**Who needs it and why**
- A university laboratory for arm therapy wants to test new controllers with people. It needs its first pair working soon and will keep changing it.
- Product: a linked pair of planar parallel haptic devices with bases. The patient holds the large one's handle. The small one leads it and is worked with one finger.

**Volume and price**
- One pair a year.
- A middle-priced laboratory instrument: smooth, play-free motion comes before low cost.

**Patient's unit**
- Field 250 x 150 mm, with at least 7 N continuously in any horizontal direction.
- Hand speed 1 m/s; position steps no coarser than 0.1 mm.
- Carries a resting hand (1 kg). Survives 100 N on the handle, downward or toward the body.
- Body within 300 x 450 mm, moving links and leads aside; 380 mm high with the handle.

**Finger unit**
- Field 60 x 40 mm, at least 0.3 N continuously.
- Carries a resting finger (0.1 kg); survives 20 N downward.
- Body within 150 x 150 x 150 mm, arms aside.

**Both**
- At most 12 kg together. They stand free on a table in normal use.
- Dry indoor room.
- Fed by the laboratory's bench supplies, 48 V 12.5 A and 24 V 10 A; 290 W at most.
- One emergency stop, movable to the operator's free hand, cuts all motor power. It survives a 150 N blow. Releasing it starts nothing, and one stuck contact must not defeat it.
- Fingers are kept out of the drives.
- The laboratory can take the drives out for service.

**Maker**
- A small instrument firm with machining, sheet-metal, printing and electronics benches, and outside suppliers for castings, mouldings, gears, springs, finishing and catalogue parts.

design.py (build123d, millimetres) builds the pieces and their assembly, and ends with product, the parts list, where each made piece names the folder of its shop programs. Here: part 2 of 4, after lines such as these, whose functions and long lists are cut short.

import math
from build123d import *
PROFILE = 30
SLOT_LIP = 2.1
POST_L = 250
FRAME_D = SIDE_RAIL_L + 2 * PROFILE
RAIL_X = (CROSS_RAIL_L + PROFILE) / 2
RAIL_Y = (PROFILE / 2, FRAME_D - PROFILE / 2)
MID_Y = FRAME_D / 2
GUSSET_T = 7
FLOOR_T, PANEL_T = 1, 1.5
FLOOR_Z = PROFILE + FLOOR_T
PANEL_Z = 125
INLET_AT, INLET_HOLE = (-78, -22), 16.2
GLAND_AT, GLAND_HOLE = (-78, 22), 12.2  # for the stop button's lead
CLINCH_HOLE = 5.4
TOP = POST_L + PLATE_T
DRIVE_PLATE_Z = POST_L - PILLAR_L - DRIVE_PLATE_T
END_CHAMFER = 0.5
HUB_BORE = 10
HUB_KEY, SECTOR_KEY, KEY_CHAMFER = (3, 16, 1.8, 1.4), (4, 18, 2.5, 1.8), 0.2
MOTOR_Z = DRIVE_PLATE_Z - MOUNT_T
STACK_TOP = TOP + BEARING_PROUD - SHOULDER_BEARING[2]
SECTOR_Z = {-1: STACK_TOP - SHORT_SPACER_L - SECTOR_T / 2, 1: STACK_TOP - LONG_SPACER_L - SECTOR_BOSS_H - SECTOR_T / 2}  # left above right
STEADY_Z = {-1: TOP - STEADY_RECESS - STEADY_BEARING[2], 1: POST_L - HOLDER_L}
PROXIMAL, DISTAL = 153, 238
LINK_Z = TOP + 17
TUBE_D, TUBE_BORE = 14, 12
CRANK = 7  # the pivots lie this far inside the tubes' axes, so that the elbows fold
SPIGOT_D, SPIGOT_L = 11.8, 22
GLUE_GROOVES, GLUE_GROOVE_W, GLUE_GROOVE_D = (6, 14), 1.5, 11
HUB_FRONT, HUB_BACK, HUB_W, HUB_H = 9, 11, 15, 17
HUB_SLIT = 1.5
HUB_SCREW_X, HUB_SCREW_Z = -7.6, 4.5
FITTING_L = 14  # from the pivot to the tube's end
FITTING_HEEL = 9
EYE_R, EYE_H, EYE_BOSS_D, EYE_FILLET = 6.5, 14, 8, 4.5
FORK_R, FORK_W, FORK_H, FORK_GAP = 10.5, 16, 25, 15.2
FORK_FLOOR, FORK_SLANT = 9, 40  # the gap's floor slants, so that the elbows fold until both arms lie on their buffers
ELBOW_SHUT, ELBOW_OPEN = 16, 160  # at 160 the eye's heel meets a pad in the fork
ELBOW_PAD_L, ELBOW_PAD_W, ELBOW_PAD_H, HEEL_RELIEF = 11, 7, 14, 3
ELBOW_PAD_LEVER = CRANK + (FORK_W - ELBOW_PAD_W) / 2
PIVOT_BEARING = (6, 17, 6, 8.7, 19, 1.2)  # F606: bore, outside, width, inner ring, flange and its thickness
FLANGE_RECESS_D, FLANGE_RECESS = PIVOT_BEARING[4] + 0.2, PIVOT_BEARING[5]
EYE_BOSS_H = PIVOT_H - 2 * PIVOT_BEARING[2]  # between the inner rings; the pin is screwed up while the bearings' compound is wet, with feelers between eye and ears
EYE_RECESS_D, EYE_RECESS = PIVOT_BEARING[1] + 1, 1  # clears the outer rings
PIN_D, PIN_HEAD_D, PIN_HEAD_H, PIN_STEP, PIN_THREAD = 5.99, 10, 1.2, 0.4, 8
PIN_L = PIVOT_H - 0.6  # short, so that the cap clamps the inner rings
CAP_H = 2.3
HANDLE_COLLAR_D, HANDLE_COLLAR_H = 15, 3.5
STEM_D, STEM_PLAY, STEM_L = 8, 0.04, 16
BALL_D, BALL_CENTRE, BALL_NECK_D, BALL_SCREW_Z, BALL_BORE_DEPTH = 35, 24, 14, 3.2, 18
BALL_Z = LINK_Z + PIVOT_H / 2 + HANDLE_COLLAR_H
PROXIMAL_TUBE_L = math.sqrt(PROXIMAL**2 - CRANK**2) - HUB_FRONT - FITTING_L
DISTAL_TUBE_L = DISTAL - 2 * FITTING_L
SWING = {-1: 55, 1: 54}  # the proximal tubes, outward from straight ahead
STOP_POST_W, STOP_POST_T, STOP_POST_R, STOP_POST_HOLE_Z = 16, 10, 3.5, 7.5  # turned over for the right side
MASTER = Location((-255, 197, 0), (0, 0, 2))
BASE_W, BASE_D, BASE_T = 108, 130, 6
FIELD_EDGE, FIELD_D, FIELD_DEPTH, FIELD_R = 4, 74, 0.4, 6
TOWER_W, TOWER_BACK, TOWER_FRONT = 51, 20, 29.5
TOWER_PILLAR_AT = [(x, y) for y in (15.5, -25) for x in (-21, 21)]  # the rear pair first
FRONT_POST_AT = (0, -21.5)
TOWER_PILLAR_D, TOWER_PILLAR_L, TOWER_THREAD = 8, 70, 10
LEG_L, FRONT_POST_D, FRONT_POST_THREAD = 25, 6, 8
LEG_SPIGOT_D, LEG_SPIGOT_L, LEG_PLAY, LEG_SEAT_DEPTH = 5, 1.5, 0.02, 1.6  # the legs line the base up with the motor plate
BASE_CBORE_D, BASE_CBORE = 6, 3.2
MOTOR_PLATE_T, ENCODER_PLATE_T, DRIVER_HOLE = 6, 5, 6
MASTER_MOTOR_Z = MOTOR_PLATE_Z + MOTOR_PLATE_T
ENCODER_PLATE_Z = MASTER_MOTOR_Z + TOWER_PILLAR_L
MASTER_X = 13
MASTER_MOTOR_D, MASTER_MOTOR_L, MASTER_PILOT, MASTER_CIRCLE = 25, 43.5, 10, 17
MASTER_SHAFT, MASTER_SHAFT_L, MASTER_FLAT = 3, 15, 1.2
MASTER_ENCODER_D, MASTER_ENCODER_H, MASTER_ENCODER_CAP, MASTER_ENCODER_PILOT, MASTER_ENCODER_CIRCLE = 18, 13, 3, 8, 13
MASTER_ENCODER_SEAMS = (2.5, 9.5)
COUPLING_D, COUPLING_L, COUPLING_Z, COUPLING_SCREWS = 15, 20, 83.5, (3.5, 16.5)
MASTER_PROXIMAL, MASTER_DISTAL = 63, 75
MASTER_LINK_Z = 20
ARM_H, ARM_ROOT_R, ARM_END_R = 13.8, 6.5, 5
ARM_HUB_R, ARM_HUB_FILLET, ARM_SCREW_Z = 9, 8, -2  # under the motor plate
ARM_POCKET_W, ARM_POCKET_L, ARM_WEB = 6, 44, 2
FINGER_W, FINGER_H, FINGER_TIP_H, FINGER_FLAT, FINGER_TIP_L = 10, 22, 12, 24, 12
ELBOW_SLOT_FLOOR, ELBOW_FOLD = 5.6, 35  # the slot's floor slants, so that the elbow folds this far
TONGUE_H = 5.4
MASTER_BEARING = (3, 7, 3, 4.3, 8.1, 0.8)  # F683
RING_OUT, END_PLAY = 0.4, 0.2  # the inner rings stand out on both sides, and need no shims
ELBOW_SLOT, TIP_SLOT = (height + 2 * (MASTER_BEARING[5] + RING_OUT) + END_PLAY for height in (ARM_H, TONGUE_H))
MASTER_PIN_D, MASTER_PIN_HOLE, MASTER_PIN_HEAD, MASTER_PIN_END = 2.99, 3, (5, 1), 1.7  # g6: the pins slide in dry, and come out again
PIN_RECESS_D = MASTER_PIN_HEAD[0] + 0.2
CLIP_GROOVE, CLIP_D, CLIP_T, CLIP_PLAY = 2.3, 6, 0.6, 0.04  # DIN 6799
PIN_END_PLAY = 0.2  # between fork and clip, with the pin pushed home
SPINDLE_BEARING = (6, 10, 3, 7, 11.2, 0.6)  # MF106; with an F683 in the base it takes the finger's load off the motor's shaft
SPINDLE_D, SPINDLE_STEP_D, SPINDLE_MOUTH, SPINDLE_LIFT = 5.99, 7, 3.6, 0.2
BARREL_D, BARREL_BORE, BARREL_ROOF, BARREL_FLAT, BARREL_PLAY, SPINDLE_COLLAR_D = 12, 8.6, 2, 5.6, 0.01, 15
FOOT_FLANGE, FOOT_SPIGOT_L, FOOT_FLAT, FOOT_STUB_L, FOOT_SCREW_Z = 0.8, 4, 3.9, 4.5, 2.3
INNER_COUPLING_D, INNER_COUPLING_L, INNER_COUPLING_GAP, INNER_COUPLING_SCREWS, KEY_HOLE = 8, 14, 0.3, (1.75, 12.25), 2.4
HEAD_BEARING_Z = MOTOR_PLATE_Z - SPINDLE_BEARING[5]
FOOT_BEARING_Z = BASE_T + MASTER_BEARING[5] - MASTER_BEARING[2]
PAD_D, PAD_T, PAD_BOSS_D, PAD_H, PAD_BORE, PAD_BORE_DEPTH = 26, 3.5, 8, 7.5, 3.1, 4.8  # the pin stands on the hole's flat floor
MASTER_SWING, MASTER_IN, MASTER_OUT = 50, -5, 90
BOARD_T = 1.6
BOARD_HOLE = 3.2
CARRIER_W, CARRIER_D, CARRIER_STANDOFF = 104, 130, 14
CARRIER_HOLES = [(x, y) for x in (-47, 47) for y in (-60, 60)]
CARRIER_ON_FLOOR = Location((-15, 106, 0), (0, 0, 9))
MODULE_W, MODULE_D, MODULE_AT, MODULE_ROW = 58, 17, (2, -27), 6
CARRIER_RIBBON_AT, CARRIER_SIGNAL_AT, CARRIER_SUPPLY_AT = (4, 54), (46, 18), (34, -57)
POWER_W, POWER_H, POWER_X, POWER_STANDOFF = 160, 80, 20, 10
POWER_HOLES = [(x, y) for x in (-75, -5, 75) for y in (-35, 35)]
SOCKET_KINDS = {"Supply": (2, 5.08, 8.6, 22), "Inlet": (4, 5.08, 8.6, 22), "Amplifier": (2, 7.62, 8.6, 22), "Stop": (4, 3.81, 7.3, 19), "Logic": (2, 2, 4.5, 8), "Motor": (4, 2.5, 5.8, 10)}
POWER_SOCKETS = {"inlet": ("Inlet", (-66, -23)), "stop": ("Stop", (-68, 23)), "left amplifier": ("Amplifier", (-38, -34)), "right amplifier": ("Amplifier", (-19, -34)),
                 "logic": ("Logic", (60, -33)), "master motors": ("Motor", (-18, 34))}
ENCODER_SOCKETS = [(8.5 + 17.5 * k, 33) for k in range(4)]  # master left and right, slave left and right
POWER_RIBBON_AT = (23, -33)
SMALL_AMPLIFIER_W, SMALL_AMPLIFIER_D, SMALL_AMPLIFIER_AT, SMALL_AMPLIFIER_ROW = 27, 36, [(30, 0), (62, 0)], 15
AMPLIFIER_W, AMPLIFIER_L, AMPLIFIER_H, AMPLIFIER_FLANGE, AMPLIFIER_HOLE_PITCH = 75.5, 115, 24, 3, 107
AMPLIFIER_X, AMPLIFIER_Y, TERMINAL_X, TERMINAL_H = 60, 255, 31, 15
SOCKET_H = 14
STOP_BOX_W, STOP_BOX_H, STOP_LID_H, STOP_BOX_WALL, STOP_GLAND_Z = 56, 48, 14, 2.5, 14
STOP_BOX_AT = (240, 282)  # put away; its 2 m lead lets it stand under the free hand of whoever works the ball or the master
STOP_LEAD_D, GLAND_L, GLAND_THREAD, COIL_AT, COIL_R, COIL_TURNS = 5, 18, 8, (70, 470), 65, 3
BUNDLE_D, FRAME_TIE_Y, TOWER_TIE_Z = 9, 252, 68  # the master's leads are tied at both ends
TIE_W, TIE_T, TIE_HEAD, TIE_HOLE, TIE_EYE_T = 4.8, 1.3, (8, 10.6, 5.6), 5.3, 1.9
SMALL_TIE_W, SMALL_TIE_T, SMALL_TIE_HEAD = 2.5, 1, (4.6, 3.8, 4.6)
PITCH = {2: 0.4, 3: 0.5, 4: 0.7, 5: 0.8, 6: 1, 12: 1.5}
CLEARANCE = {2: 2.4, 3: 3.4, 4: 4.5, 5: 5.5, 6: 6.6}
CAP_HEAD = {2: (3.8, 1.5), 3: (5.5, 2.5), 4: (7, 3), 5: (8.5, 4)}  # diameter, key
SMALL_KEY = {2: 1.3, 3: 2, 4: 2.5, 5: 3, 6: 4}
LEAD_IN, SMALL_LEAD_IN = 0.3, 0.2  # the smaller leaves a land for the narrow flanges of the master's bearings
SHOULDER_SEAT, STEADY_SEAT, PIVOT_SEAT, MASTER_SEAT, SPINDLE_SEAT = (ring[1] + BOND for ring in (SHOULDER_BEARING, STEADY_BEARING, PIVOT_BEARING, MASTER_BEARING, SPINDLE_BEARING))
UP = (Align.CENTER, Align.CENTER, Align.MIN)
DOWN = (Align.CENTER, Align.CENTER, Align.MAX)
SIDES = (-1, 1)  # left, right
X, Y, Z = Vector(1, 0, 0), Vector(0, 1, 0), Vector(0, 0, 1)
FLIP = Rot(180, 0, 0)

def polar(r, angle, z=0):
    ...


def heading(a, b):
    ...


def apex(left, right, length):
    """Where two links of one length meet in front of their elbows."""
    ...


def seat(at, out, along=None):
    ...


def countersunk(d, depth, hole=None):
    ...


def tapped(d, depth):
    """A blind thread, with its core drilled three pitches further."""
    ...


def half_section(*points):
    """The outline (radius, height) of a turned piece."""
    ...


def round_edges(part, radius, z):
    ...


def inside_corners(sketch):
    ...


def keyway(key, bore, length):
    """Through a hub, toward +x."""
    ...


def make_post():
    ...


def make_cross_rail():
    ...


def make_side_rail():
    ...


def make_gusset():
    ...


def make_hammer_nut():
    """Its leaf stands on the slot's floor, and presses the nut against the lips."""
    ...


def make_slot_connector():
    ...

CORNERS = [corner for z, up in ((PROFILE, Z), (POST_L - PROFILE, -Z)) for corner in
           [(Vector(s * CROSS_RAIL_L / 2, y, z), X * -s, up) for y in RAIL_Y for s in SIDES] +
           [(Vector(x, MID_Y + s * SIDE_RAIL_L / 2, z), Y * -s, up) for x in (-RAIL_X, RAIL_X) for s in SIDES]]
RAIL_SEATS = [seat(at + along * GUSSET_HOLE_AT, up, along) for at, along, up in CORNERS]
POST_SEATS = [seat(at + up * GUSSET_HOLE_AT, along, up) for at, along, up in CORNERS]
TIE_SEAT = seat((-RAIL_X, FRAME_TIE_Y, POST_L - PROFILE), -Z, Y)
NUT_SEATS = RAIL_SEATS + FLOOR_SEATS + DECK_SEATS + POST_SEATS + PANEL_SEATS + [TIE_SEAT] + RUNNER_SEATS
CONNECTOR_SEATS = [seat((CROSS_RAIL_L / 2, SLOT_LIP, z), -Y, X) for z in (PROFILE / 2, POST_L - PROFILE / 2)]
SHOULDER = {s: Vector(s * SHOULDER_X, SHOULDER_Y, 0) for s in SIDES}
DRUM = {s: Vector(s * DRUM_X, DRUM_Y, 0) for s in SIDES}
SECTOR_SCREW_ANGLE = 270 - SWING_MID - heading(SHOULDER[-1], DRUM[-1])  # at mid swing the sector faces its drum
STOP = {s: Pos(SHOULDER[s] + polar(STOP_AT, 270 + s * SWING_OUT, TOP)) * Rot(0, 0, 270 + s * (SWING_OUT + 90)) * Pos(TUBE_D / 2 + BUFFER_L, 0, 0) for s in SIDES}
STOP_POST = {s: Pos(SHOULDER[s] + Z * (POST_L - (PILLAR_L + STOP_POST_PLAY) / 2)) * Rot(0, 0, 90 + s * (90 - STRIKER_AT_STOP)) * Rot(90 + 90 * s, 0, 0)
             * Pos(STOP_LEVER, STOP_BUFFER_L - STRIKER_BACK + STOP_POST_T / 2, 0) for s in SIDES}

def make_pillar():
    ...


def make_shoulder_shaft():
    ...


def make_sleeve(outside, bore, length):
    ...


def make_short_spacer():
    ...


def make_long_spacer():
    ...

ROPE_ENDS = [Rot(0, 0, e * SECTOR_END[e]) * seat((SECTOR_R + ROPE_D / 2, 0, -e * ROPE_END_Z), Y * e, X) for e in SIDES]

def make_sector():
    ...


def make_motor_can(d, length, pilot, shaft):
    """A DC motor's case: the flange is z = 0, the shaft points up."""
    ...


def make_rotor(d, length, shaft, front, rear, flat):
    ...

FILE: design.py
# ================================================================ Slave links: x runs toward the tube


def spigot(x, y):
    """Bonded into the tube; the grooves store glue."""
    r = SPIGOT_D / 2
    grooves = [p for at in GLUE_GROOVES for p in ((r, at), (GLUE_GROOVE_D / 2, at), (GLUE_GROOVE_D / 2, at + GLUE_GROOVE_W), (r, at + GLUE_GROOVE_W))]
    with BuildPart(mode=Mode.PRIVATE) as plug:
        revolve(half_section((0, 0), (r, 0), *grooves, (r, SPIGOT_L - END_CHAMFER), (r - END_CHAMFER, SPIGOT_L), (0, SPIGOT_L)), Axis.Z)
    return seat((x, y, 0), X, Y) * plug.part


def touch_point(r, corner, hand):
    """Where a line from the corner touches the circle round the pivot."""
    return polar(r, heading(Vector(), Vector(corner)) + hand * math.degrees(math.acos(r / Vector(corner).length)))


def hub_outline():
    with BuildSketch() as outline:
        with Locations((HUB_FRONT, 0)):
            Rectangle(HUB_FRONT + HUB_BACK, HUB_W, align=(Align.MAX, Align.CENTER))
        chamfer(outline.vertices().group_by(Axis.X)[0], 1)
    return outline.sketch


def make_shoulder_hub():
    outline = hub_outline()
    with BuildPart() as hub:
        extrude(outline, amount=HUB_H / 2, both=True)
        add(spigot(HUB_FRONT, 0))
        Hole(HUB_BORE / 2)
        chamfer([e for z in SIDES for e in round_edges(hub, HUB_BORE / 2, z * HUB_H / 2)], LEAD_IN)
        keyway(HUB_KEY, HUB_BORE, HUB_H)
        Box(HUB_BACK, HUB_SLIT, HUB_H, align=(Align.MAX, Align.CENTER, Align.CENTER), mode=Mode.SUBTRACT)
        with Locations(*[seat((HUB_SCREW_X, 0, e * HUB_SCREW_Z), Y) for e in SIDES]):  # clear on one side of the slit, M3 on the other
            Cylinder(CLEARANCE[3] / 2, HUB_W, align=UP, mode=Mode.SUBTRACT)
            Cylinder(1.5, HUB_W, align=DOWN, mode=Mode.SUBTRACT)
    return hub.part


def eye_outline(heeled):
    inner, outer = -CRANK + TUBE_D / 2, -CRANK - TUBE_D / 2
    facing = ELBOW_OPEN - math.degrees(math.asin(CRANK / PROXIMAL))
    toe, heel = (polar(FITTING_HEEL - ELBOW_PAD_L, facing) + polar(ELBOW_PAD_LEVER + e * ELBOW_PAD_W / 2, facing + 90) for e in SIDES)
    back = (toe, heel, (0, outer)) if heeled else (touch_point(EYE_R, (FITTING_HEEL, outer), -1), (FITTING_HEEL, outer))
    with BuildSketch() as outline:
        Circle(EYE_R)
        Polygon((0, inner), *back, (FITTING_L, outer), (FITTING_L, inner), align=None)
        fillet(outline.vertices().sort_by_distance((EYE_R, inner, 0))[0], EYE_FILLET)
        if heeled:
            with Locations(toe + polar(HEEL_RELIEF, facing)):
                Circle(HEEL_RELIEF, mode=Mode.SUBTRACT)
    return outline.sketch


def make_eye(heeled=True):
    outline = eye_outline(heeled)
    with BuildPart() as eye:
        extrude(outline, amount=EYE_H / 2, both=True)
        with Locations(*[seat(Z * (e * EYE_H / 2), Z * e) for e in SIDES]):
            Hole(EYE_RECESS_D / 2, EYE_RECESS)
        Cylinder(EYE_BOSS_D / 2, EYE_BOSS_H)  # bears on the inner rings
        add(spigot(FITTING_L, -CRANK))
        Hole(PIVOT_BEARING[0] / 2)
        chamfer([e for z in SIDES for e in round_edges(eye, PIVOT_BEARING[0] / 2, z * EYE_BOSS_H / 2)], LEAD_IN)
    return eye.part


def make_handle_eye():
    """The handle's pivot never opens far, and needs no heel."""
    return make_eye(False)


FORK_FLOORS = [Rot(0, 0, -FORK_SLANT) * Pos(FORK_FLOOR, 0, 0), Pos(FITTING_HEEL, 0, 0)]  # the slant, and the pad's seat
ELBOW_PAD_AT = seat((FITTING_HEEL, -ELBOW_PAD_LEVER, 0), -X, Y)


def fork_outline():
    inner, outer = -CRANK + FORK_W / 2, -CRANK - FORK_W / 2
    with BuildSketch() as outline:
        Circle(FORK_R)
        Polygon(touch_point(FORK_R, (FITTING_HEEL, outer), -1), (FITTING_HEEL, outer), (FITTING_L, outer), (FITTING_L, inner), touch_point(FORK_R, (FITTING_L, inner), 1), align=None)
    return outline.sketch


def make_fork():
    outline = fork_outline()
    with BuildPart() as fork:
        extrude(outline, amount=FORK_H / 2, both=True)
        with Locations(*FORK_FLOORS):
            Box(4 * FORK_R, 4 * FORK_R, FORK_GAP, align=(Align.MAX, Align.CENTER, Align.CENTER), mode=Mode.SUBTRACT)
        add(spigot(FITTING_L, -CRANK))
        with Locations(*[seat(Z * (e * FORK_H / 2), Z * e) for e in SIDES]):  # seats for bearings F606
            CounterBoreHole(PIVOT_SEAT / 2, FLANGE_RECESS_D / 2, FLANGE_RECESS, FORK_H / 2)
        chamfer([e for z in SIDES for e in round_edges(fork, PIVOT_SEAT / 2, z * (FORK_H / 2 - FLANGE_RECESS))], LEAD_IN)
    return fork.part


def make_elbow_pad():
    with BuildPart() as pad:
        Box(ELBOW_PAD_W, ELBOW_PAD_H, ELBOW_PAD_L, align=UP)
    return pad.part


def make_pivot_pin(*head):
    """z = 0 bears on the upper inner ring."""
    with BuildPart() as pin:
        revolve(half_section((0, -PIN_L), (PIN_D / 2 - LEAD_IN, -PIN_L), (PIN_D / 2, LEAD_IN - PIN_L), (PIN_D / 2, 0), (EYE_BOSS_D / 2, 0), (EYE_BOSS_D / 2, PIN_STEP), *head), Axis.Z)
        with Locations(seat(Z * -PIN_L, -Z)):
            tapped(3, PIN_THREAD)
    return pin.part


def make_elbow_pin():
    r, top = PIN_HEAD_D / 2, PIN_STEP + PIN_HEAD_H
    return make_pivot_pin((r, PIN_STEP), (r, top - LEAD_IN), (r - LEAD_IN, top), (0, top))


def make_handle_pin():
    r, top = (STEM_D - STEM_PLAY) / 2, HANDLE_COLLAR_H + STEM_L
    with BuildPart() as pin:
        add(make_pivot_pin((HANDLE_COLLAR_D / 2, PIN_STEP), (HANDLE_COLLAR_D / 2, HANDLE_COLLAR_H), (r, HANDLE_COLLAR_H), (r, top - END_CHAMFER), (r - END_CHAMFER, top), (0, top)))
        with Locations(seat((r, 0, HANDLE_COLLAR_H + BALL_SCREW_Z), X)):  # M3
            Hole(1.5, STEM_D)
    return pin.part


def make_pivot_cap():
    with BuildPart() as cap:
        revolve(half_section((0, 0), (EYE_BOSS_D / 2, 0), (EYE_BOSS_D / 2, PIN_STEP), (PIN_HEAD_D / 2, PIN_STEP), (PIN_HEAD_D / 2, CAP_H), (0, CAP_H)), Axis.Z)
        with Locations((0, 0, CAP_H)):
            countersunk(3, CAP_H)
    return cap.part


def make_ball():
    with BuildPart() as ball:
        with Locations((0, 0, BALL_CENTRE)):
            Sphere(BALL_D / 2)
        Cylinder(BALL_NECK_D / 2, BALL_CENTRE, align=UP)
        Cylinder(STEM_D / 2, BALL_BORE_DEPTH, align=UP, mode=Mode.SUBTRACT)
        chamfer(round_edges(ball, STEM_D / 2, 0), END_CHAMFER)
        with Locations(seat((BALL_NECK_D / 2, 0, BALL_SCREW_Z), X)):
            Cylinder(CLEARANCE[3] / 2, BALL_NECK_D / 2, align=DOWN, mode=Mode.SUBTRACT)
    return ball.part


# ================================================================ Master

MASTER_SHOULDER = {s: Vector(s * MASTER_X, 0, 0) for s in SIDES}
MASTER_MOTOR_SCREW_AT = [polar(MASTER_CIRCLE / 2, 45 + 90 * k) for k in range(4)]
MASTER_ENCODER_SCREW_AT = [polar(MASTER_ENCODER_CIRCLE / 2, a) for a in (0, 180)]
FIELD_Y = TOWER_BACK - BASE_D + FIELD_EDGE + FIELD_D / 2


def make_master_base():
    with BuildPart() as base:
        with BuildSketch():
            with Locations((0, TOWER_BACK - BASE_D / 2)):
                RectangleRounded(BASE_W, BASE_D, 1)
        extrude(amount=BASE_T)
        with BuildSketch(Plane.XY.offset(BASE_T)):  # the pad's working field
            with Locations((0, FIELD_Y)):
                RectangleRounded(BASE_W - 2 * FIELD_EDGE, FIELD_D, FIELD_R)
        extrude(amount=-FIELD_DEPTH, mode=Mode.SUBTRACT)
        with Locations(*[seat((x, y, 0), -Z) for x, y in (*TOWER_PILLAR_AT[:2], FRONT_POST_AT)]):
            CounterBoreHole(CLEARANCE[3] / 2, BASE_CBORE_D / 2, BASE_CBORE, BASE_T)
        with Locations(*MASTER_SHOULDER.values()):  # seats for bearings F683
            Hole(MASTER_SEAT / 2)
        with Locations(*[(x, y, BASE_T) for x, y in TOWER_PILLAR_AT[:2]]):
            Hole(LEG_SPIGOT_D / 2, LEG_SEAT_DEPTH)
        chamfer(round_edges(base, MASTER_SEAT / 2, BASE_T) + round_edges(base, LEG_SPIGOT_D / 2, BASE_T), SMALL_LEAD_IN)
    return base.part


def tower_outline():
    with BuildSketch() as outline:
        with Locations((0, (TOWER_BACK - TOWER_FRONT) / 2)):
            RectangleRounded(TOWER_W, TOWER_BACK + TOWER_FRONT, 1)
    return outline.sketch


def make_motor_plate():
    outline = tower_outline()
    with BuildPart() as plate:
        extrude(outline, amount=MOTOR_PLATE_T)
        with Locations(*MASTER_SHOULDER.values()):  # motor flange: pilot 10, M2 on a circle of 17; bearing MF106 sits in the same bore
            Hole(SPINDLE_SEAT / 2)
            with Locations(*[seat(at, -Z) for at in MASTER_MOTOR_SCREW_AT]):
                countersunk(2, MOTOR_PLATE_T)
        with Locations(*TOWER_PILLAR_AT[:2], FRONT_POST_AT):
            Hole(CLEARANCE[3] / 2)
        with Locations(*[seat((x, y, 0), -Z) for x, y in TOWER_PILLAR_AT[2:]]):
            countersunk(3, MOTOR_PLATE_T)
        with Locations(*[seat((x, y, 0), -Z) for x, y in TOWER_PILLAR_AT[:2]]):
            Hole(LEG_SPIGOT_D / 2, LEG_SEAT_DEPTH)
        chamfer(round_edges(plate, SPINDLE_SEAT / 2, 0) + round_edges(plate, LEG_SPIGOT_D / 2, 0), SMALL_LEAD_IN)
    return plate.part


def make_encoder_plate():
    outline = tower_outline()
    with BuildPart() as plate:
        extrude(outline, amount=ENCODER_PLATE_T)
        with Locations(*MASTER_SHOULDER.values()):
            Hole(MASTER_ENCODER_PILOT / 2)
            with Locations(*MASTER_ENCODER_SCREW_AT):
                Hole(CLEARANCE[2] / 2)
        with Locations(FRONT_POST_AT):  # the driver reaches the front post's screw through it
            Hole(DRIVER_HOLE / 2)
        with Locations(*[(x, y, ENCODER_PLATE_T) for x, y in TOWER_PILLAR_AT]):
            countersunk(3, ENCODER_PLATE_T)
        chamfer(round_edges(plate, MASTER_ENCODER_PILOT / 2, ENCODER_PLATE_T), LEAD_IN)
    return plate.part


def make_tapped_post(d, length, thread):
    with BuildPart() as post:
        Cylinder(d / 2, length, align=UP)
        with Locations(seat(Z * length, Z), seat((0, 0, 0), -Z)):
            tapped(3, thread)
    return post.part


def make_tower_pillar():
    return make_tapped_post(TOWER_PILLAR_D, TOWER_PILLAR_L, TOWER_THREAD)


def make_front_post():
    return make_tapped_post(FRONT_POST_D, LEG_L, FRONT_POST_THREAD)


def make_tower_leg():
    spigot, ends = (LEG_SPIGOT_D - LEG_PLAY) / 2, (-LEG_SPIGOT_L, LEG_L + LEG_SPIGOT_L)
    with BuildPart() as leg:
        Cylinder(TOWER_PILLAR_D / 2, LEG_L, align=UP)
        with Locations((0, 0, ends[0])):
            Cylinder(spigot, ends[1] - ends[0], align=UP)
        chamfer([e for z in ends for e in round_edges(leg, spigot, z)], SMALL_LEAD_IN)
        Hole(CLEARANCE[3] / 2)
    return leg.part


# Heights of the spindle and its foot count from the floor; all their screws stand toward -x
SPINDLE_FOOT, SPINDLE_STEP = FOOT_BEARING_Z - RING_OUT, FOOT_BEARING_Z + MASTER_BEARING[2] + RING_OUT
BARREL_Z, BARREL_TOP = SPINDLE_STEP + FOOT_FLANGE, HEAD_BEARING_Z - 0.6
SPINDLE_COLLAR_TOP, SPINDLE_TOP = MASTER_LINK_Z - ARM_H / 2, HEAD_BEARING_Z + SPINDLE_BEARING[2]
FOOT_TOP = BARREL_Z + FOOT_SPIGOT_L
INNER_COUPLING_Z = FOOT_TOP + INNER_COUPLING_GAP
KEY_HOLE_Z = INNER_COUPLING_Z + INNER_COUPLING_SCREWS[1]  # the coupling is tightened through it last, when the spindle stands on the base's bearing
BARREL_FLAT_L = 6
FOOT_FLATS, FOOT_FLAT_LIFT = ((FOOT_FLAT, BARREL_Z), (MASTER_FLAT, FOOT_TOP)), 0.2  # for the set screws of spindle and coupling


def make_spindle():
    bore, collar, barrel, step, r = BARREL_BORE / 2, SPINDLE_COLLAR_D / 2, (BARREL_D - BARREL_PLAY) / 2, SPINDLE_STEP_D / 2, SPINDLE_D / 2
    shoulder, roof = HEAD_BEARING_Z - SPINDLE_LIFT, BARREL_TOP - BARREL_ROOF
    with BuildPart() as spindle:
        revolve(half_section((bore, BARREL_Z), (collar, BARREL_Z), (collar, SPINDLE_COLLAR_TOP), (barrel, SPINDLE_COLLAR_TOP), (barrel, BARREL_TOP), (step, BARREL_TOP), (step, shoulder),
                             (r, shoulder), (r, SPINDLE_TOP), (SPINDLE_MOUTH / 2, SPINDLE_TOP), (SPINDLE_MOUTH / 2, roof), (bore, roof)), Axis.Z)
        chamfer([e for radius, z in ((bore, BARREL_Z), (barrel, BARREL_TOP), (r, SPINDLE_TOP), (SPINDLE_MOUTH / 2, SPINDLE_TOP)) for e in round_edges(spindle, radius, z)], LEAD_IN)
        with Locations(seat((-BARREL_FLAT, 0, MASTER_LINK_Z + ARM_SCREW_Z), -X, Z)):  # flat for the arm's set screw
            Box(BARREL_FLAT_L, BARREL_D, 1, align=UP, mode=Mode.SUBTRACT)
        for d, z in ((3, BARREL_Z + FOOT_SCREW_Z), (KEY_HOLE, KEY_HOLE_Z)):  # M3 onto the foot, and the way for the key
            with Locations(seat((0, 0, z), -X)):
                Cylinder(d / 2, collar, align=UP, mode=Mode.SUBTRACT)
    return spindle.part


def make_spindle_foot():
    pin, spigot, top = MASTER_PIN_D / 2, (BARREL_BORE - BARREL_PLAY) / 2, FOOT_TOP + FOOT_STUB_L
    with BuildPart() as foot:
        revolve(half_section((0, SPINDLE_FOOT), (pin, SPINDLE_FOOT), (pin, SPINDLE_STEP), (BARREL_D / 2, SPINDLE_STEP), (BARREL_D / 2, BARREL_Z), (spigot, BARREL_Z), (spigot, FOOT_TOP),
                             (pin, FOOT_TOP), (pin, top), (0, top)), Axis.Z)
        chamfer([e for radius, z in ((pin, SPINDLE_FOOT), (spigot, FOOT_TOP), (pin, top)) for e in round_edges(foot, radius, z)], LEAD_IN)
        for flat, z in FOOT_FLATS:
            with Locations((-flat, 0, z + FOOT_FLAT_LIFT)):
                Box(BARREL_D, BARREL_D, top, align=(Align.MAX, Align.CENTER, Align.MIN), mode=Mode.SUBTRACT)
    return foot.part


def arm_outline():
    flank = 90 - math.degrees(math.asin((ARM_ROOT_R - ARM_END_R) / MASTER_PROXIMAL))
    end = X * MASTER_PROXIMAL
    with BuildSketch() as outline:
        Circle(ARM_HUB_R)
        with Locations(end):
            Circle(ARM_END_R)
        Polygon(polar(ARM_ROOT_R, -flank), end + polar(ARM_END_R, -flank), end + polar(ARM_END_R, flank), polar(ARM_ROOT_R, flank), align=None)
        fillet(inside_corners(outline), ARM_HUB_FILLET)
    return outline.sketch


def make_master_arm():
    outline = arm_outline()
    with BuildPart() as arm:
        extrude(outline, amount=ARM_H / 2, both=True)
        Hole(BARREL_D / 2)
        with Locations((MASTER_PROXIMAL, 0)):  # seat for two bearings F683
            Hole(MASTER_SEAT / 2)
        chamfer([e for d in (BARREL_D, MASTER_SEAT) for z in SIDES for e in round_edges(arm, d / 2, z * ARM_H / 2)], SMALL_LEAD_IN)
        with Locations(*[seat((MASTER_PROXIMAL / 2, 0, e * ARM_WEB / 2), Z * e, X) for e in SIDES]) as pockets:
            planes = [Plane(place) for place in pockets]
        with BuildSketch(*planes):
            SlotOverall(ARM_POCKET_L, ARM_POCKET_W)
        extrude(amount=ARM_H / 2, mode=Mode.SUBTRACT)
        for d, z in ((3, ARM_SCREW_Z), (KEY_HOLE, KEY_HOLE_Z - MASTER_LINK_Z)):  # M3, and the way for the coupling's key
            with Locations(seat((-ARM_HUB_R, 0, z), -X)):
                Cylinder(d / 2, ARM_HUB_R, align=DOWN, mode=Mode.SUBTRACT)
    return arm.part


def finger_outline():
    with BuildSketch() as outline:
        with Locations((MASTER_DISTAL / 2, 0)):
            SlotCenterToCenter(MASTER_DISTAL, FINGER_W)
    return outline.sketch


def make_finger(side):
    """A distal link of the master: a fork at the elbow, tapering to a fork or a tongue at the tip."""
    r, tip, forked = FINGER_W / 2, MASTER_DISTAL - FINGER_TIP_L, side > 0
    end = [(MASTER_DISTAL + r, FINGER_TIP_H / 2), (MASTER_DISTAL + r, TIP_SLOT / 2), (tip, TIP_SLOT / 2)] if forked else [(tip, TONGUE_H / 2), (MASTER_DISTAL + r, TONGUE_H / 2)]
    half = [(-r, FINGER_H / 2), (FINGER_FLAT, FINGER_H / 2), (tip, FINGER_TIP_H / 2), *end]
    outline = finger_outline()
    with BuildPart() as finger:
        extrude(outline, amount=FINGER_H / 2, both=True)
        with BuildSketch(Plane.XZ):
            Polygon(*[(x, -z) for x, z in half], *half[::-1], align=None)
        extrude(amount=FINGER_W, both=True, mode=Mode.INTERSECT)
        with Locations(Rot(0, 0, side * (90 - ELBOW_FOLD)) * Pos(ELBOW_SLOT_FLOOR, 0, 0)):
            Box(2 * FINGER_W, 5 * FINGER_W, ELBOW_SLOT, align=(Align.MAX, Align.CENTER, Align.CENTER), mode=Mode.SUBTRACT)
        with Locations((0, 0, FINGER_H / 2)):
            CounterBoreHole(MASTER_PIN_HOLE / 2, PIN_RECESS_D / 2, MASTER_PIN_HEAD[1], FINGER_H)
        with Locations((MASTER_DISTAL, 0)):
            Hole((MASTER_PIN_HOLE if forked else MASTER_SEAT) / 2)
        mouths = [(MASTER_PIN_HOLE, FINGER_TIP_H / 2)] if forked else [(MASTER_SEAT, z * TONGUE_H / 2) for z in SIDES]
        chamfer([e for d, z in mouths + [(MASTER_PIN_HOLE, FINGER_H / 2 - MASTER_PIN_HEAD[1])] for e in round_edges(finger, d / 2, z)], SMALL_LEAD_IN)
    return finger.part


def make_left_finger():
    return make_finger(-1)


def make_right_finger():
    return make_finger(1)


def make_grooved_pin(length, head=None):
    """z = 0 is the upper flank of its clip's groove."""
    r, groove = MASTER_PIN_D / 2, -CLIP_T - CLIP_PLAY
    with BuildPart() as pin:
        revolve(half_section((0, -MASTER_PIN_END), (r - LEAD_IN, -MASTER_PIN_END), (r, LEAD_IN - MASTER_PIN_END), (r, groove), (CLIP_GROOVE / 2, groove), (CLIP_GROOVE / 2, 0),
                             (r, 0), (r, length), (0, length)), Axis.Z)
        if head:
            with Locations((0, 0, length)):
                Cylinder(head[0] / 2, head[1], align=DOWN)
    return pin.part


def make_finger_pad():
    with BuildPart() as pad:
        revolve(half_section((0, 0), (PAD_BOSS_D / 2, 0), (PAD_BOSS_D / 2, PAD_H - PAD_T), (PAD_D / 2, PAD_H - PAD_T), (PAD_D / 2, PAD_H), (0, PAD_H)), Axis.Z)
        chamfer(round_edges(pad, PAD_D / 2, PAD_H), END_CHAMFER)
        Cylinder(PAD_BORE / 2, PAD_BORE_DEPTH, align=UP, mode=Mode.SUBTRACT)
    return pad.part

def make_master_motor():
    with BuildPart() as motor:
        add(make_motor_can(MASTER_MOTOR_D, MASTER_MOTOR_L, MASTER_PILOT, MASTER_SHAFT))
        with Locations(*MASTER_MOTOR_SCREW_AT):
            Cylinder(1, 5, align=DOWN, mode=Mode.SUBTRACT)
        with Locations((0, -MASTER_MOTOR_D / 2, 4 - MASTER_MOTOR_L)):  # brush terminals
            Box(6, 4, 3)
    return motor.part


def make_master_rotor():
    return make_rotor(MASTER_MOTOR_D, MASTER_MOTOR_L, MASTER_SHAFT, MASTER_SHAFT_L, 10, MASTER_FLAT)


def make_master_encoder():
    with BuildPart() as encoder:
        Cylinder(MASTER_ENCODER_D / 2, MASTER_ENCODER_H, align=UP)
        with Locations(*[(0, 0, z) for z in MASTER_ENCODER_SEAMS]):
            Torus(MASTER_ENCODER_D / 2, 0.4, mode=Mode.SUBTRACT)
        Cylinder(MASTER_ENCODER_PILOT / 2 - 0.01, 1.5, align=DOWN)
        with Locations((0, 0, 7)):
            Cylinder(MASTER_ENCODER_D / 2 - 1.5, 1.1, align=UP, mode=Mode.SUBTRACT)  # room for the disc
        with Locations((0, 0, 7)):
            Cylinder(MASTER_SHAFT / 2 + 0.02, 10, align=DOWN, mode=Mode.SUBTRACT)
        with Locations(*MASTER_ENCODER_SCREW_AT):
            Cylinder(1, 4, align=UP, mode=Mode.SUBTRACT)
    return encoder.part


def make_master_encoder_cap():
    with BuildPart() as cap:
        Cylinder(MASTER_ENCODER_D / 2, MASTER_ENCODER_CAP, align=UP)
        chamfer(cap.edges().group_by(Axis.Z)[-1], 0.6)
        with Locations((0, 0, MASTER_ENCODER_CAP)):
            Hole(2.5, 0.4)
    return cap.part


def make_master_encoder_shaft():
    with BuildPart() as shaft:
        with Locations((0, 0, 7.05)):
            Cylinder(MASTER_SHAFT / 2 - 0.005, 22, align=DOWN)
            Cylinder(MASTER_ENCODER_D / 2 - 2, 1, align=UP)
    return shaft.part


def make_coupling(d, length, screw, screws):
    with BuildPart() as coupling:
        Cylinder(d / 2, length, align=UP)
        for k in range(4):  # the slits let it bend, but not twist
            with Locations(Location((0, 0, length * (0.35 + 0.1 * k)), (0, 0, 180 * k))):
                with Locations((-d / 5, 0)):
                    Box(d, d, 0.03 * length, align=(Align.MIN, Align.CENTER, Align.CENTER), mode=Mode.SUBTRACT)
        Hole(MASTER_SHAFT / 2)
        with Locations(*[seat((0, 0, z), X) for z in screws]):
            Cylinder(screw / 2, d, align=UP, mode=Mode.SUBTRACT)
    return coupling.part


# ================================================================ Electronics


def make_board(w, d, holes):
    with BuildPart() as board:
        with BuildSketch():
            Rectangle(w, d)
            with Locations(*holes):
                Circle(BOARD_HOLE / 2, mode=Mode.SUBTRACT)
        extrude(amount=BOARD_T)
    return board.part


def make_carrier_board():
    return make_board(CARRIER_W, CARRIER_D, CARRIER_HOLES)


def make_power_board():
    return make_board(POWER_W, POWER_H, POWER_HOLES)


def make_plug_in_module(w, d, rows, chips):
    """A small board on two rows of connectors, with its chips (x, y, size)."""
    with BuildPart() as module:
        with Locations(*[(x, y) for x, y, _, _ in rows]):
            Box(*rows[0][2:], 3, align=UP)
        with Locations((0, 0, 3)):
            Box(w, d, 1.2, align=UP)
        for x, y, size in chips:
            with Locations((x, y, 4.2)):
                Box(size, size, 1.4, align=UP)
    return module.part


def make_computer_module():
    return make_plug_in_module(MODULE_W, MODULE_D, [(0, y, 26, 2.5) for y in (-MODULE_ROW, MODULE_ROW)], [(-20, 0, 11), (-3, 0, 14), (15, 0, 12)])


def make_small_amplifier():
    return make_plug_in_module(SMALL_AMPLIFIER_W, SMALL_AMPLIFIER_D, [(0, y, 23, 2.5) for y in (-SMALL_AMPLIFIER_ROW, SMALL_AMPLIFIER_ROW)], [(-5, 7, 9), (0, -7, 12)])


def make_box_header(pairs):
    """A 2.54 mm box header with its keyed plug."""
    length = 2.54 * pairs + 7.6
    with BuildPart() as header:
        Box(length, 8.9, 9, align=UP)
        Box(length - 2.8, 6, SOCKET_H, align=UP)
        with Locations((0, -4.45, 3)):
            Box(4.5, 2.8, 6, align=UP, mode=Mode.SUBTRACT)  # key slot
    return header.part


def make_socket(kind):
    """A header with its keyed plug."""
    poles, pitch, depth, height = SOCKET_KINDS[kind]
    with BuildPart() as socket:
        Box(poles * pitch + 2, depth, 0.55 * height, align=UP)
        with Locations((0, 1, 0.55 * height)):
            Box(poles * pitch, depth + 2, 0.45 * height, align=UP)
        with Locations((0, 0, height)):
            with GridLocations(pitch, 0, poles, 1):
                Hole(0.3 * pitch, 1.5)
    return socket.part


def make_amplifier():
    with BuildPart() as amplifier:
        Box(AMPLIFIER_W, AMPLIFIER_L, AMPLIFIER_FLANGE, align=UP)
        with Locations((-7, 0)):
            Box(AMPLIFIER_W - 14, AMPLIFIER_L - 20, AMPLIFIER_H, align=UP)
        chamfer(amplifier.edges().group_by(Axis.Z)[-1], 1.5)
        with GridLocations(0, AMPLIFIER_HOLE_PITCH, 1, 2):
            Hole(CLEARANCE[4] / 2)
    return amplifier.part


def make_amplifier_terminals():
    with BuildPart() as terminals:
        Box(11, 90, TERMINAL_H, align=UP)
        with Locations((3, 0, TERMINAL_H)):
            with GridLocations(0, 5, 1, 17):
                Hole(1.3, 1.5)
    return terminals.part


def make_inlet():
    """Panel socket M16, 4 pins: the flange bears on the panel's back at z = 0."""
    with BuildPart() as inlet:
        revolve(half_section((0, -7.5), (8, -7.5), (8, -2.5), (9.5, -2.5), (9.5, 0), (8, 0), (8, 11.5), (6.6, 11.5), (6.6, 1), (0, 1)), Axis.Z)
        with Locations((0, 0, -12)):
            with PolarLocations(3.8, 4, 45):
                Cylinder(0.75, 21.5, align=UP)
    return inlet.part


def make_gland():
    """Cable gland M12, tightened on its lead: the hexagon bears on the wall at z = 0."""
    with BuildPart() as gland:
        with BuildSketch():
            RegularPolygon(7.5, 6, major_radius=False)
        extrude(amount=4)
        Cylinder(7, GLAND_L, align=UP)
        fillet(round_edges(gland, 7, GLAND_L), 3.5)
        Cylinder(6, GLAND_THREAD, align=DOWN)
        Hole(STOP_LEAD_D / 2)
    return gland.part


STOP_BOX_CORNER = STOP_BOX_W / 2 - 6


def make_box_half(height):
    """Open at the top, with a boss in each corner."""
    with BuildPart(mode=Mode.PRIVATE) as half:
        with BuildSketch():
            RectangleRounded(STOP_BOX_W, STOP_BOX_W, 6)
        extrude(amount=height)
        fillet(half.edges().group_by(Axis.Z)[0], 1.5)
        with BuildSketch(Plane.XY.offset(STOP_BOX_WALL)):
            RectangleRounded(STOP_BOX_W - 2 * STOP_BOX_WALL, STOP_BOX_W - 2 * STOP_BOX_WALL, 4)
            with GridLocations(2 * STOP_BOX_CORNER, 2 * STOP_BOX_CORNER, 2, 2):
                Circle(4.5, mode=Mode.SUBTRACT)
        extrude(amount=height, mode=Mode.SUBTRACT)
    return half.part


def make_stop_box():
    with BuildPart() as box:
        add(make_box_half(STOP_BOX_H - STOP_LID_H))
        with Locations(seat((0, STOP_BOX_W / 2, STOP_GLAND_Z), Y)):
            Hole(GLAND_HOLE / 2, STOP_BOX_WALL)
    return box.part


def make_stop_box_lid():
    """z = 0 is its outer face, with the heads of its four captive screws."""
    with BuildPart() as lid:
        add(make_box_half(STOP_LID_H))
        Hole(INLET_HOLE / 2)
        with GridLocations(2 * STOP_BOX_CORNER, 2 * STOP_BOX_CORNER, 2, 2):
            Cylinder(3, 1, align=UP, mode=Mode.SUBTRACT)
            Box(4, 0.8, 2, align=UP, mode=Mode.SUBTRACT)
    return lid.part


def make_stop_button():
    """The collar seats on the lid at z = 0."""
    with BuildPart() as body:
        Cylinder(10, 5, align=UP)
        Cylinder(8, 9.5, align=DOWN)
    return body.part


def make_stop_button_head():
    with BuildPart() as head:
        revolve(half_section((0, 5), (6.5, 5), (6.5, 13), (15, 13), (15, 27), (0, 27)), Axis.Z)
        fillet(round_edges(head, 15, 27), 7)
    return head.part


def make_stop_button_contacts():
    with BuildPart() as contacts:
        with Locations((0, 0, -9.5)):
            Box(18, 18, 18.5, align=DOWN)
        with Locations((0, 0, -28)):
            with GridLocations(8.8, 13, 2, 2):
                Box(2.8, 0.5, 6, align=DOWN)
    return contacts.part


TIE_EYE = seat((-(BUNDLE_D + TIE_T + TIE_HEAD[0]) / 2, 0, -BUNDLE_D / 2 - TIE_HEAD[2] - TIE_HOLE), X, Y)


def make_frame_tie():
    """The bundle runs along y; the screw eye's back lies at -x."""
    r, (length, width, height) = BUNDLE_D / 2, TIE_HEAD
    with BuildPart() as tie:
        with Locations((-r - TIE_T / 2, 0, -r - height / 2)):
            Box(length, width, height)
        with BuildSketch(Plane.XZ):
            Circle(r + TIE_T)
            Rectangle(r + TIE_T, r + TIE_T, align=(Align.MAX, Align.MAX))
            Circle(r, mode=Mode.SUBTRACT)
            Rectangle(r, r, align=(Align.MAX, Align.MAX), mode=Mode.SUBTRACT)
        extrude(amount=TIE_W / 2, both=True)
        with BuildSketch(Plane(TIE_EYE)):
            Circle(TIE_HOLE)
            Rectangle(1.4 * TIE_HOLE, TIE_HOLE + 1, align=(Align.CENTER, Align.MIN))
            Circle(TIE_HOLE / 2, mode=Mode.SUBTRACT)
        extrude(amount=TIE_EYE_T)
    return tie.part


def make_tower_tie():
    """Round a pillar at the origin and the bundle behind it."""
    apart, (length, width, height) = (TOWER_PILLAR_D + BUNDLE_D) / 2, SMALL_TIE_HEAD
    with BuildPart() as tie:
        with BuildSketch():
            with Locations((0, apart / 2 + 0.5)):
                SlotCenterToCenter(apart + 1, TOWER_PILLAR_D + 2 * SMALL_TIE_T, rotation=90)
                SlotCenterToCenter(apart + 1, TOWER_PILLAR_D, rotation=90, mode=Mode.SUBTRACT)
        extrude(amount=SMALL_TIE_W / 2, both=True)
        with Locations((-TOWER_PILLAR_D / 2, apart / 2)):
            Box(width, length, height, align=(Align.MAX, Align.CENTER, Align.CENTER))
    return tie.part


# ================================================================ Standard parts


def key_socket(across, top, depth):
    with BuildPart(mode=Mode.PRIVATE) as socket:
        with BuildSketch(Plane.XY.offset(top)):
            RegularPolygon(across / 2, 6, major_radius=False)
        extrude(amount=-depth)
    return socket.part


def shank(d, length):
    return (0, -length), (0.38 * d, -length), (d / 2, 0.12 * d - length)


def make_cap_screw(d, length):
    r, key = CAP_HEAD[d][0] / 2, CAP_HEAD[d][1]
    with BuildPart() as screw:
        revolve(half_section(*shank(d, length), (d / 2, 0), (r, 0), (r, 0.9 * d), (r - 0.08 * d, d), (0, d)), Axis.Z)
        add(key_socket(key, d, 0.55 * d), mode=Mode.SUBTRACT)
    return screw.part


def make_countersunk_screw(d, length):
    with BuildPart() as screw:
        revolve(half_section(*shank(d, length), (d / 2, -0.62 * d), (1.12 * d, 0), (0, 0)), Axis.Z)
        add(key_socket(SMALL_KEY[d], 0, 0.44 * d), mode=Mode.SUBTRACT)
    return screw.part


def make_button_screw(d, length):
    with BuildPart() as screw:
        with BuildSketch(Plane.XZ):
            with BuildLine():
                Polyline((0.39 * d, 0.55 * d), (0, 0.55 * d), *shank(d, length), (d / 2, 0), (0.95 * d, 0), (0.95 * d, 0.08 * d))
                RadiusArc((0.95 * d, 0.08 * d), (0.39 * d, 0.55 * d), -1.1 * d)
            make_face()
        revolve(axis=Axis.Z)
        add(key_socket(SMALL_KEY[d], 0.55 * d, 0.33 * d), mode=Mode.SUBTRACT)
    return screw.part


def make_set_screw(d, length):
    with BuildPart() as screw:
        revolve(half_section(*shank(d, length), (d / 2, 0), (0, 0)), Axis.Z)
        add(key_socket(d / 2, 0, 0.39 * length), mode=Mode.SUBTRACT)
    return screw.part


def make_nut(d, across, height):
    with BuildPart() as nut:
        with BuildSketch():
            RegularPolygon(across / 2, 6, major_radius=False)
            Circle(d / 2, mode=Mode.SUBTRACT)
        extrude(amount=height)
    return nut.part


def make_key(key):
    """z = 0 lies on the floor of the shaft's keyway."""
    with BuildPart() as bar:
        Box(key[1], key[0], key[0], align=UP)
        chamfer(bar.edges(), KEY_CHAMFER)
    return bar.part


def make_e_clip():
    """Three lugs stand in the groove, and the mouth opens toward +x."""
    with BuildPart() as clip:
        with BuildSketch():
            Circle(CLIP_D / 2)
            Circle(CLIP_GROOVE / 2, mode=Mode.SUBTRACT)
            with Locations(polar(CLIP_GROOVE / 2, 125), polar(CLIP_GROOVE / 2, -125)):
                Circle(0.7, mode=Mode.SUBTRACT)
            Rectangle(CLIP_D, 0.85 * CLIP_GROOVE, align=(Align.MIN, Align.CENTER), mode=Mode.SUBTRACT)
        extrude(amount=CLIP_T)
    return clip.part


def make_clinch_nut():
    with BuildPart() as nut:
        Cylinder(3.95, 2, align=UP)
        Cylinder(CLINCH_HOLE / 2, 0.9, align=DOWN)
        Hole(2)
    return nut.part


def ball_row(bearing, play=0, mode=Mode.ADD):
    ball = 0.3 * (bearing[1] - bearing[0])
    with Locations((0, 0, bearing[2] / 2)):
        Torus(bearing[3] / 2 + 0.25 * ball, ball / 2 + play, mode=mode)


def make_inner_ring(bearing, standing_out=0):
    with BuildPart() as ring:
        with Locations((0, 0, -standing_out)):
            Cylinder(bearing[3] / 2, bearing[2] + 2 * standing_out, align=UP)
        if standing_out:
            chamfer(ring.edges().filter_by(GeomType.CIRCLE), SMALL_LEAD_IN)
        Hole(bearing[0] / 2)
        ball_row(bearing, 0.03, Mode.SUBTRACT)
    return ring.part


def seal_d(bearing):
    return (bearing[1] * 0.6 + bearing[3] * 0.4)


def make_outer_ring(bearing):
    """With its sunk shields; a flange, if it has one, lies at the top."""
    outside, width, inside = bearing[1:4]
    with BuildPart() as ring:
        Cylinder(outside / 2, width, align=UP)
        if len(bearing) > 4:
            with Locations((0, 0, width)):
                Cylinder(bearing[4] / 2, bearing[5], align=DOWN)
        with Locations((0, 0, 0), (0, 0, width)):
            Cylinder(seal_d(bearing) / 2, 0.6, mode=Mode.SUBTRACT)
        Hole(inside / 2 + 0.05)
        ball_row(bearing)
    return ring.part


def make_seal(bearing):
    return make_sleeve(seal_d(bearing), bearing[3] + 0.2, 0.2)


# ================================================================ Where things stand

ARM = {s: Pos(SHOULDER[s] + Z * LINK_Z) * Rot(0, 0, 270 + s * SWING[s]) for s in SIDES}
ELBOW = {s: (ARM[s] * Pos(HUB_FRONT + PROXIMAL_TUBE_L + FITTING_L, -s * CRANK, 0)).position for s in SIDES}
HANDLE = apex(ELBOW[-1], ELBOW[1], DISTAL)
ELBOW_NOW = {s: (SHOULDER[s] + Z * LINK_Z - ELBOW[s]).get_angle(HANDLE - ELBOW[s]) for s in SIDES}
FOREARM = {s: Pos(ELBOW[s]) * Rot(0, 0, heading(ELBOW[s], HANDLE)) for s in SIDES}
# One hub, one eye and one fork serve both sides, turned over
NEAR_END = {-1: Location(), 1: FLIP}
FAR_END = {-1: Rot(0, 180, 0), 1: Rot(0, 0, 180)}
PIVOTS = [Pos(at) for at in (ELBOW[-1], ELBOW[1], HANDLE)]
PIVOT_BEARINGS = [pivot * turn * Pos(0, 0, EYE_BOSS_H / 2) for pivot in PIVOTS for turn in (Location(), FLIP)]
SHAFT = {s: ARM[s] * Pos(0, 0, TOP - LINK_Z) for s in SIDES}
SHOULDER_BEARINGS = [Pos(SHOULDER[s] + Z * z) for s in SIDES for z in (STACK_TOP, DRIVE_PLATE_Z)]
STEADY = [Pos(DRUM[s] + Z * STEADY_Z[s]) for s in SIDES]
HOLDER = Pos(DRUM[1] + Z * POST_L)
SECTOR = {s: ARM[s] * Pos(0, 0, SECTOR_Z[s] - LINK_Z) * NEAR_END[s] * Rot(0, 0, -SECTOR_SCREW_ANGLE) for s in SIDES}
ANCHORS = [SECTOR[s] * place for s in SIDES for place in ROPE_ENDS]
CAPSTAN = {s: Pos(SHOULDER[s] + Z * SECTOR_Z[s]) * Rot(0, 0, heading(SHOULDER[s], DRUM[s])) for s in SIDES}
MOTOR = {s: Pos(DRUM[s] + Z * MOTOR_Z) for s in SIDES}
ROTOR = {s: MOTOR[s] * Rot(0, 0, heading(SHOULDER[s], DRUM[s])) for s in SIDES}  # the rope lies in the drum's groove
BALL = Pos(HANDLE.X, HANDLE.Y, BALL_Z) * Rot(0, 0, -85)
BUFFER = {s: STOP[s] * seat((0, 0, LINK_Z - TOP), -X) for s in SIDES}
STOP_BUFFER = {s: STOP_POST[s] * seat((0, -STOP_POST_T / 2, STOP_POST_HOLE_Z), -Y) for s in SIDES}

MASTER_ARM = {s: MASTER * Pos(MASTER_SHOULDER[s] + Z * MASTER_LINK_Z) * Rot(0, 0, 270 + s * MASTER_SWING) for s in SIDES}
MASTER_ELBOW = {s: (MASTER_ARM[s] * Pos(MASTER_PROXIMAL, 0, 0)).position for s in SIDES}
MASTER_TIP = apex(MASTER_ELBOW[-1], MASTER_ELBOW[1], MASTER_DISTAL)
FINGER = {s: Pos(MASTER_ELBOW[s]) * Rot(0, 0, heading(MASTER_ELBOW[s], MASTER_TIP)) for s in SIDES}
MASTER_PIVOTS = [(MASTER_ELBOW[-1], ARM_H), (MASTER_ELBOW[1], ARM_H), (MASTER_TIP, TONGUE_H)]
MASTER_BEARINGS = [Pos(at) * turn * Pos(0, 0, height / 2 + MASTER_BEARING[5] - MASTER_BEARING[2]) for at, height in MASTER_PIVOTS for turn in (Location(), FLIP)]
MASTER_BEARINGS += [MASTER * Pos(MASTER_SHOULDER[s] + Z * FOOT_BEARING_Z) for s in SIDES]
SPINDLE_BEARINGS = [MASTER * Pos(MASTER_SHOULDER[s] + Z * SPINDLE_TOP) * FLIP for s in SIDES]
SPINDLE = {s: MASTER_ARM[s] * Pos(0, 0, -MASTER_LINK_Z) for s in SIDES}
INNER_COUPLING = {s: SPINDLE[s] * Pos(0, 0, INNER_COUPLING_Z) * Rot(0, 0, 180) for s in SIDES}
PIN_GROOVES = [FINGER[s] * Pos(0, 0, -FINGER_H / 2 - PIN_END_PLAY) for s in SIDES] + [FINGER[1] * Pos(MASTER_DISTAL, 0, -FINGER_TIP_H / 2 - PIN_END_PLAY) * Rot(0, 0, 180)]
MASTER_MOTOR = {s: MASTER * Pos(MASTER_SHOULDER[s] + Z * MASTER_MOTOR_Z) * FLIP for s in SIDES}
MASTER_ENCODER = {s: MASTER * Pos(MASTER_SHOULDER[s] + Z * (ENCODER_PLATE_Z + ENCODER_PLATE_T)) for s in SIDES}
COUPLING = {s: MASTER * Pos(MASTER_SHOULDER[s] + Z * COUPLING_Z) * Rot(0, 0, 270) for s in SIDES}

CARRIER = Pos(0, 0, PROFILE + CARRIER_STANDOFF) * CARRIER_ON_FLOOR
PANEL = seat((0, FRAME_D + PANEL_T, PANEL_Z), -Y, X)  # z = 0 is its outer face
POWER = PANEL * Pos(POWER_X, 0, POWER_STANDOFF)
INLET = PANEL * Pos(*INLET_AT, PANEL_T) * FLIP
STOP_BOX = Pos(*STOP_BOX_AT, 0)
STOP_BUTTON = STOP_BOX * Pos(0, 0, STOP_BOX_H)
GLANDS = [(PANEL * Pos(*GLAND_AT, 0) * FLIP, PANEL_T), (STOP_BOX * seat((0, STOP_BOX_W / 2, STOP_GLAND_Z), Y, X), STOP_BOX_WALL)]  # each with its wall
AMPLIFIER = {s: Pos(s * AMPLIFIER_X, AMPLIFIER_Y, FLOOR_Z) * Rot(0, 0, 90 + s * 90) for s in SIDES}
FRAME_TIE = TIE_SEAT * TIE_EYE.inverse()
TOWER_TIE = MASTER * Pos(*TOWER_PILLAR_AT[1], TOWER_TIE_Z)


def on_board(board, at, turn=0):
    return board * Pos(*at, BOARD_T) * Rot(0, 0, turn)


RIBBON_SOCKETS = [on_board(CARRIER, CARRIER_RIBBON_AT), on_board(POWER, POWER_RIBBON_AT)]
SIGNAL_SOCKETS = [on_board(CARRIER, CARRIER_SIGNAL_AT, 90)] + [on_board(POWER, at) for at in ENCODER_SOCKETS]
SOCKETS = {"carrier": ("Supply", on_board(CARRIER, CARRIER_SUPPLY_AT)), **{name: (kind, on_board(POWER, at)) for name, (kind, at) in POWER_SOCKETS.items()}}

# ================================================================ Cables, and words for the product


def spot(place, x=0, y=0, z=0):
    return (place * Pos(x, y, z)).position


def loom(d, colours, across, *points):
    """Cores side by side along one way; across: the direction in which they lie, at the start and at the end."""
    points, side = [Vector(p) for p in points], across[0]
    cores = [{"d": d, "finish": colour + " plastic", "through": []} for colour in colours]
    for i, p in enumerate(points):
        along = (((p - points[i - 1]).normalized() if i else Vector()) + ((points[i + 1] - p).normalized() if i < len(points) - 1 else Vector())).normalized()
        if i >= len(points) - 2:
            side = across[1] if across[1].dot(side) >= 0 else -across[1]
        side = (side - along * side.dot(along)).normalized()
        for k, core in enumerate(cores):
            core["through"].append(["frame", p + side * (d * (k - (len(colours) - 1) / 2)), along])
    return cores


def through_tower_tie(layer):
    """Down through the tie, and on up to the tape."""
    y = (TOWER_PILLAR_D + BUNDLE_D) / 2 + layer
    return [spot(TOWER_TIE, 0, y, z) for z in (3, -3)] + [(-229, 230 - layer, 57 + layer), (-216, 234 - layer, 65 + layer), (-204, 226 - layer, 86), (-182, 224 - layer, 110), (-163, 224 - layer, 128)]


def through_frame_tie(layer):
    return [(-110, 224 - layer, 190), *[spot(FRAME_TIE, layer, y, 0) for y in (-14, -4, 6)], (-88, 276, 202 - layer)]


def out_of(place, height, run=8):
    """A lead's end on a plug, and a point straight out from it."""
    return spot(place, z=height), spot(place, z=height + run)


def into(place, height, run=8):
    return out_of(place, height, run)[::-1]


def plug(name, pole=0):
    """A place on a power plug, so many poles from its middle, and the plug's height."""
    kind, place = SOCKETS[name]
    return place * Pos(pole * SOCKET_KINDS[kind][1], 0, 0), SOCKET_KINDS[kind][3]


def spare_lead():
    """The stop button's lead, coiled behind the frame."""
    return [Vector(COIL_AT) + polar(COIL_R, 180 - 45 * k, STOP_LEAD_D * (0.5 + k / 7)) for k in range(8 * COIL_TURNS + 3)]


def terminal(side, y):
    return AMPLIFIER[side] * Pos(TERMINAL_X - 2, -side * y, AMPLIFIER_FLANGE)


def copies(name, *numbers):
    return [f"{name}-{n}" for n in numbers]


def run_of(name, first, last):
    return copies(name, *range(first, last + 1))


def where(name, places, test, first=1):
    """The copies whose place passes the test."""
    return [f"{name}-{n}" for n, place in enumerate(places, first) if test(place)]


def put(names, way=Z, travel=30):
    return {"put": [names] if isinstance(names, str) else names, "from": way, "travel": travel}


def group(name, *steps):
    return {"group": name, "steps": list(steps)}


def out(place):
    return Plane(place).z_dir


def ahead(place):
    return Plane(place).x_dir


def bearing(name, *numbers, parts=("outer", "inner")):
    return [f"{name} {part}-{n}" for n in numbers for part in parts]


def hinge(name, on, moves, at, span=None):
    return {"name": name, "type": "hinge", "on": on, "moves": moves, "at": at, "axis": [0, 0, 1], **({"range": span} if span else {})}


def made(folder, material="aluminium 6061-T6", finish="aluminium"):
    return {"folder": folder, "material": material, "finish": finish}


def bought(name, material, finish, grams, *threads):
    return {"bought": name, "material": material, "finish": finish, "grams": grams, **({"threads": list(threads)} if threads else {})}


def standard(name, finish="stainless steel"):
    return {"bought": name, "finish": finish}


def thread(d, start, end, male=False):
    return {"male": male, "d": d, "pitch": PITCH.get(d, 1), "from": start, "to": end}


if __name__ == "__main__":
    post, cross_rail, side_rail, gusset, hammer_nut, connector = make_post(), make_cross_rail(), make_side_rail(), make_gusset(), make_hammer_nut(), make_slot_connector()
    pillar, shaft, sector, short_spacer, long_spacer = make_pillar(), make_shoulder_shaft(), make_sector(), make_short_spacer(), make_long_spacer()
    hub, eye, fork, elbow_pin, cap = make_shoulder_hub(), make_eye(), make_fork(), make_elbow_pin(), make_pivot_cap()
    proximal_tube, distal_tube = (make_sleeve(TUBE_D, TUBE_BORE, length) for length in (PROXIMAL_TUBE_L, DISTAL_TUBE_L))
    tower_pillar, tower_leg, master_arm = make_tower_pillar(), make_tower_leg(), make_master_arm()

    def each(piece, places):
        return [place * piece for place in places]

    def sockets(wanted):
        return [place for kind, place in SOCKETS.values() if kind == wanted]

    assembly = Compound(children=[
        # Frame
        *each(post, [Pos(x, y, POST_L / 2) for y in RAIL_Y for x in (-RAIL_X, RAIL_X)]),  # Post
        *each(cross_rail, [seat((0, y, z), X, Y) for z in (PROFILE / 2, POST_L - PROFILE / 2) for y in RAIL_Y]),  # Cross rail
        *each(side_rail, [seat((x, MID_Y, z), Y, X) for z in (PROFILE / 2, POST_L - PROFILE / 2) for x in (-RAIL_X, RAIL_X)]),  # Side rail
        *each(gusset, [seat(at, along.cross(up), along) for at, along, up in CORNERS]),  # Gusset
        *each(hammer_nut, [place * Pos(0, 0, -SLOT_LIP) for place in NUT_SEATS]),  # Hammer nut
        *each(make_cap_screw(5, 14), [place * Pos(0, 0, GUSSET_T) for place in RAIL_SEATS + POST_SEATS]),  # Gusset screw
        *each(connector, CONNECTOR_SEATS),  # Slot connector
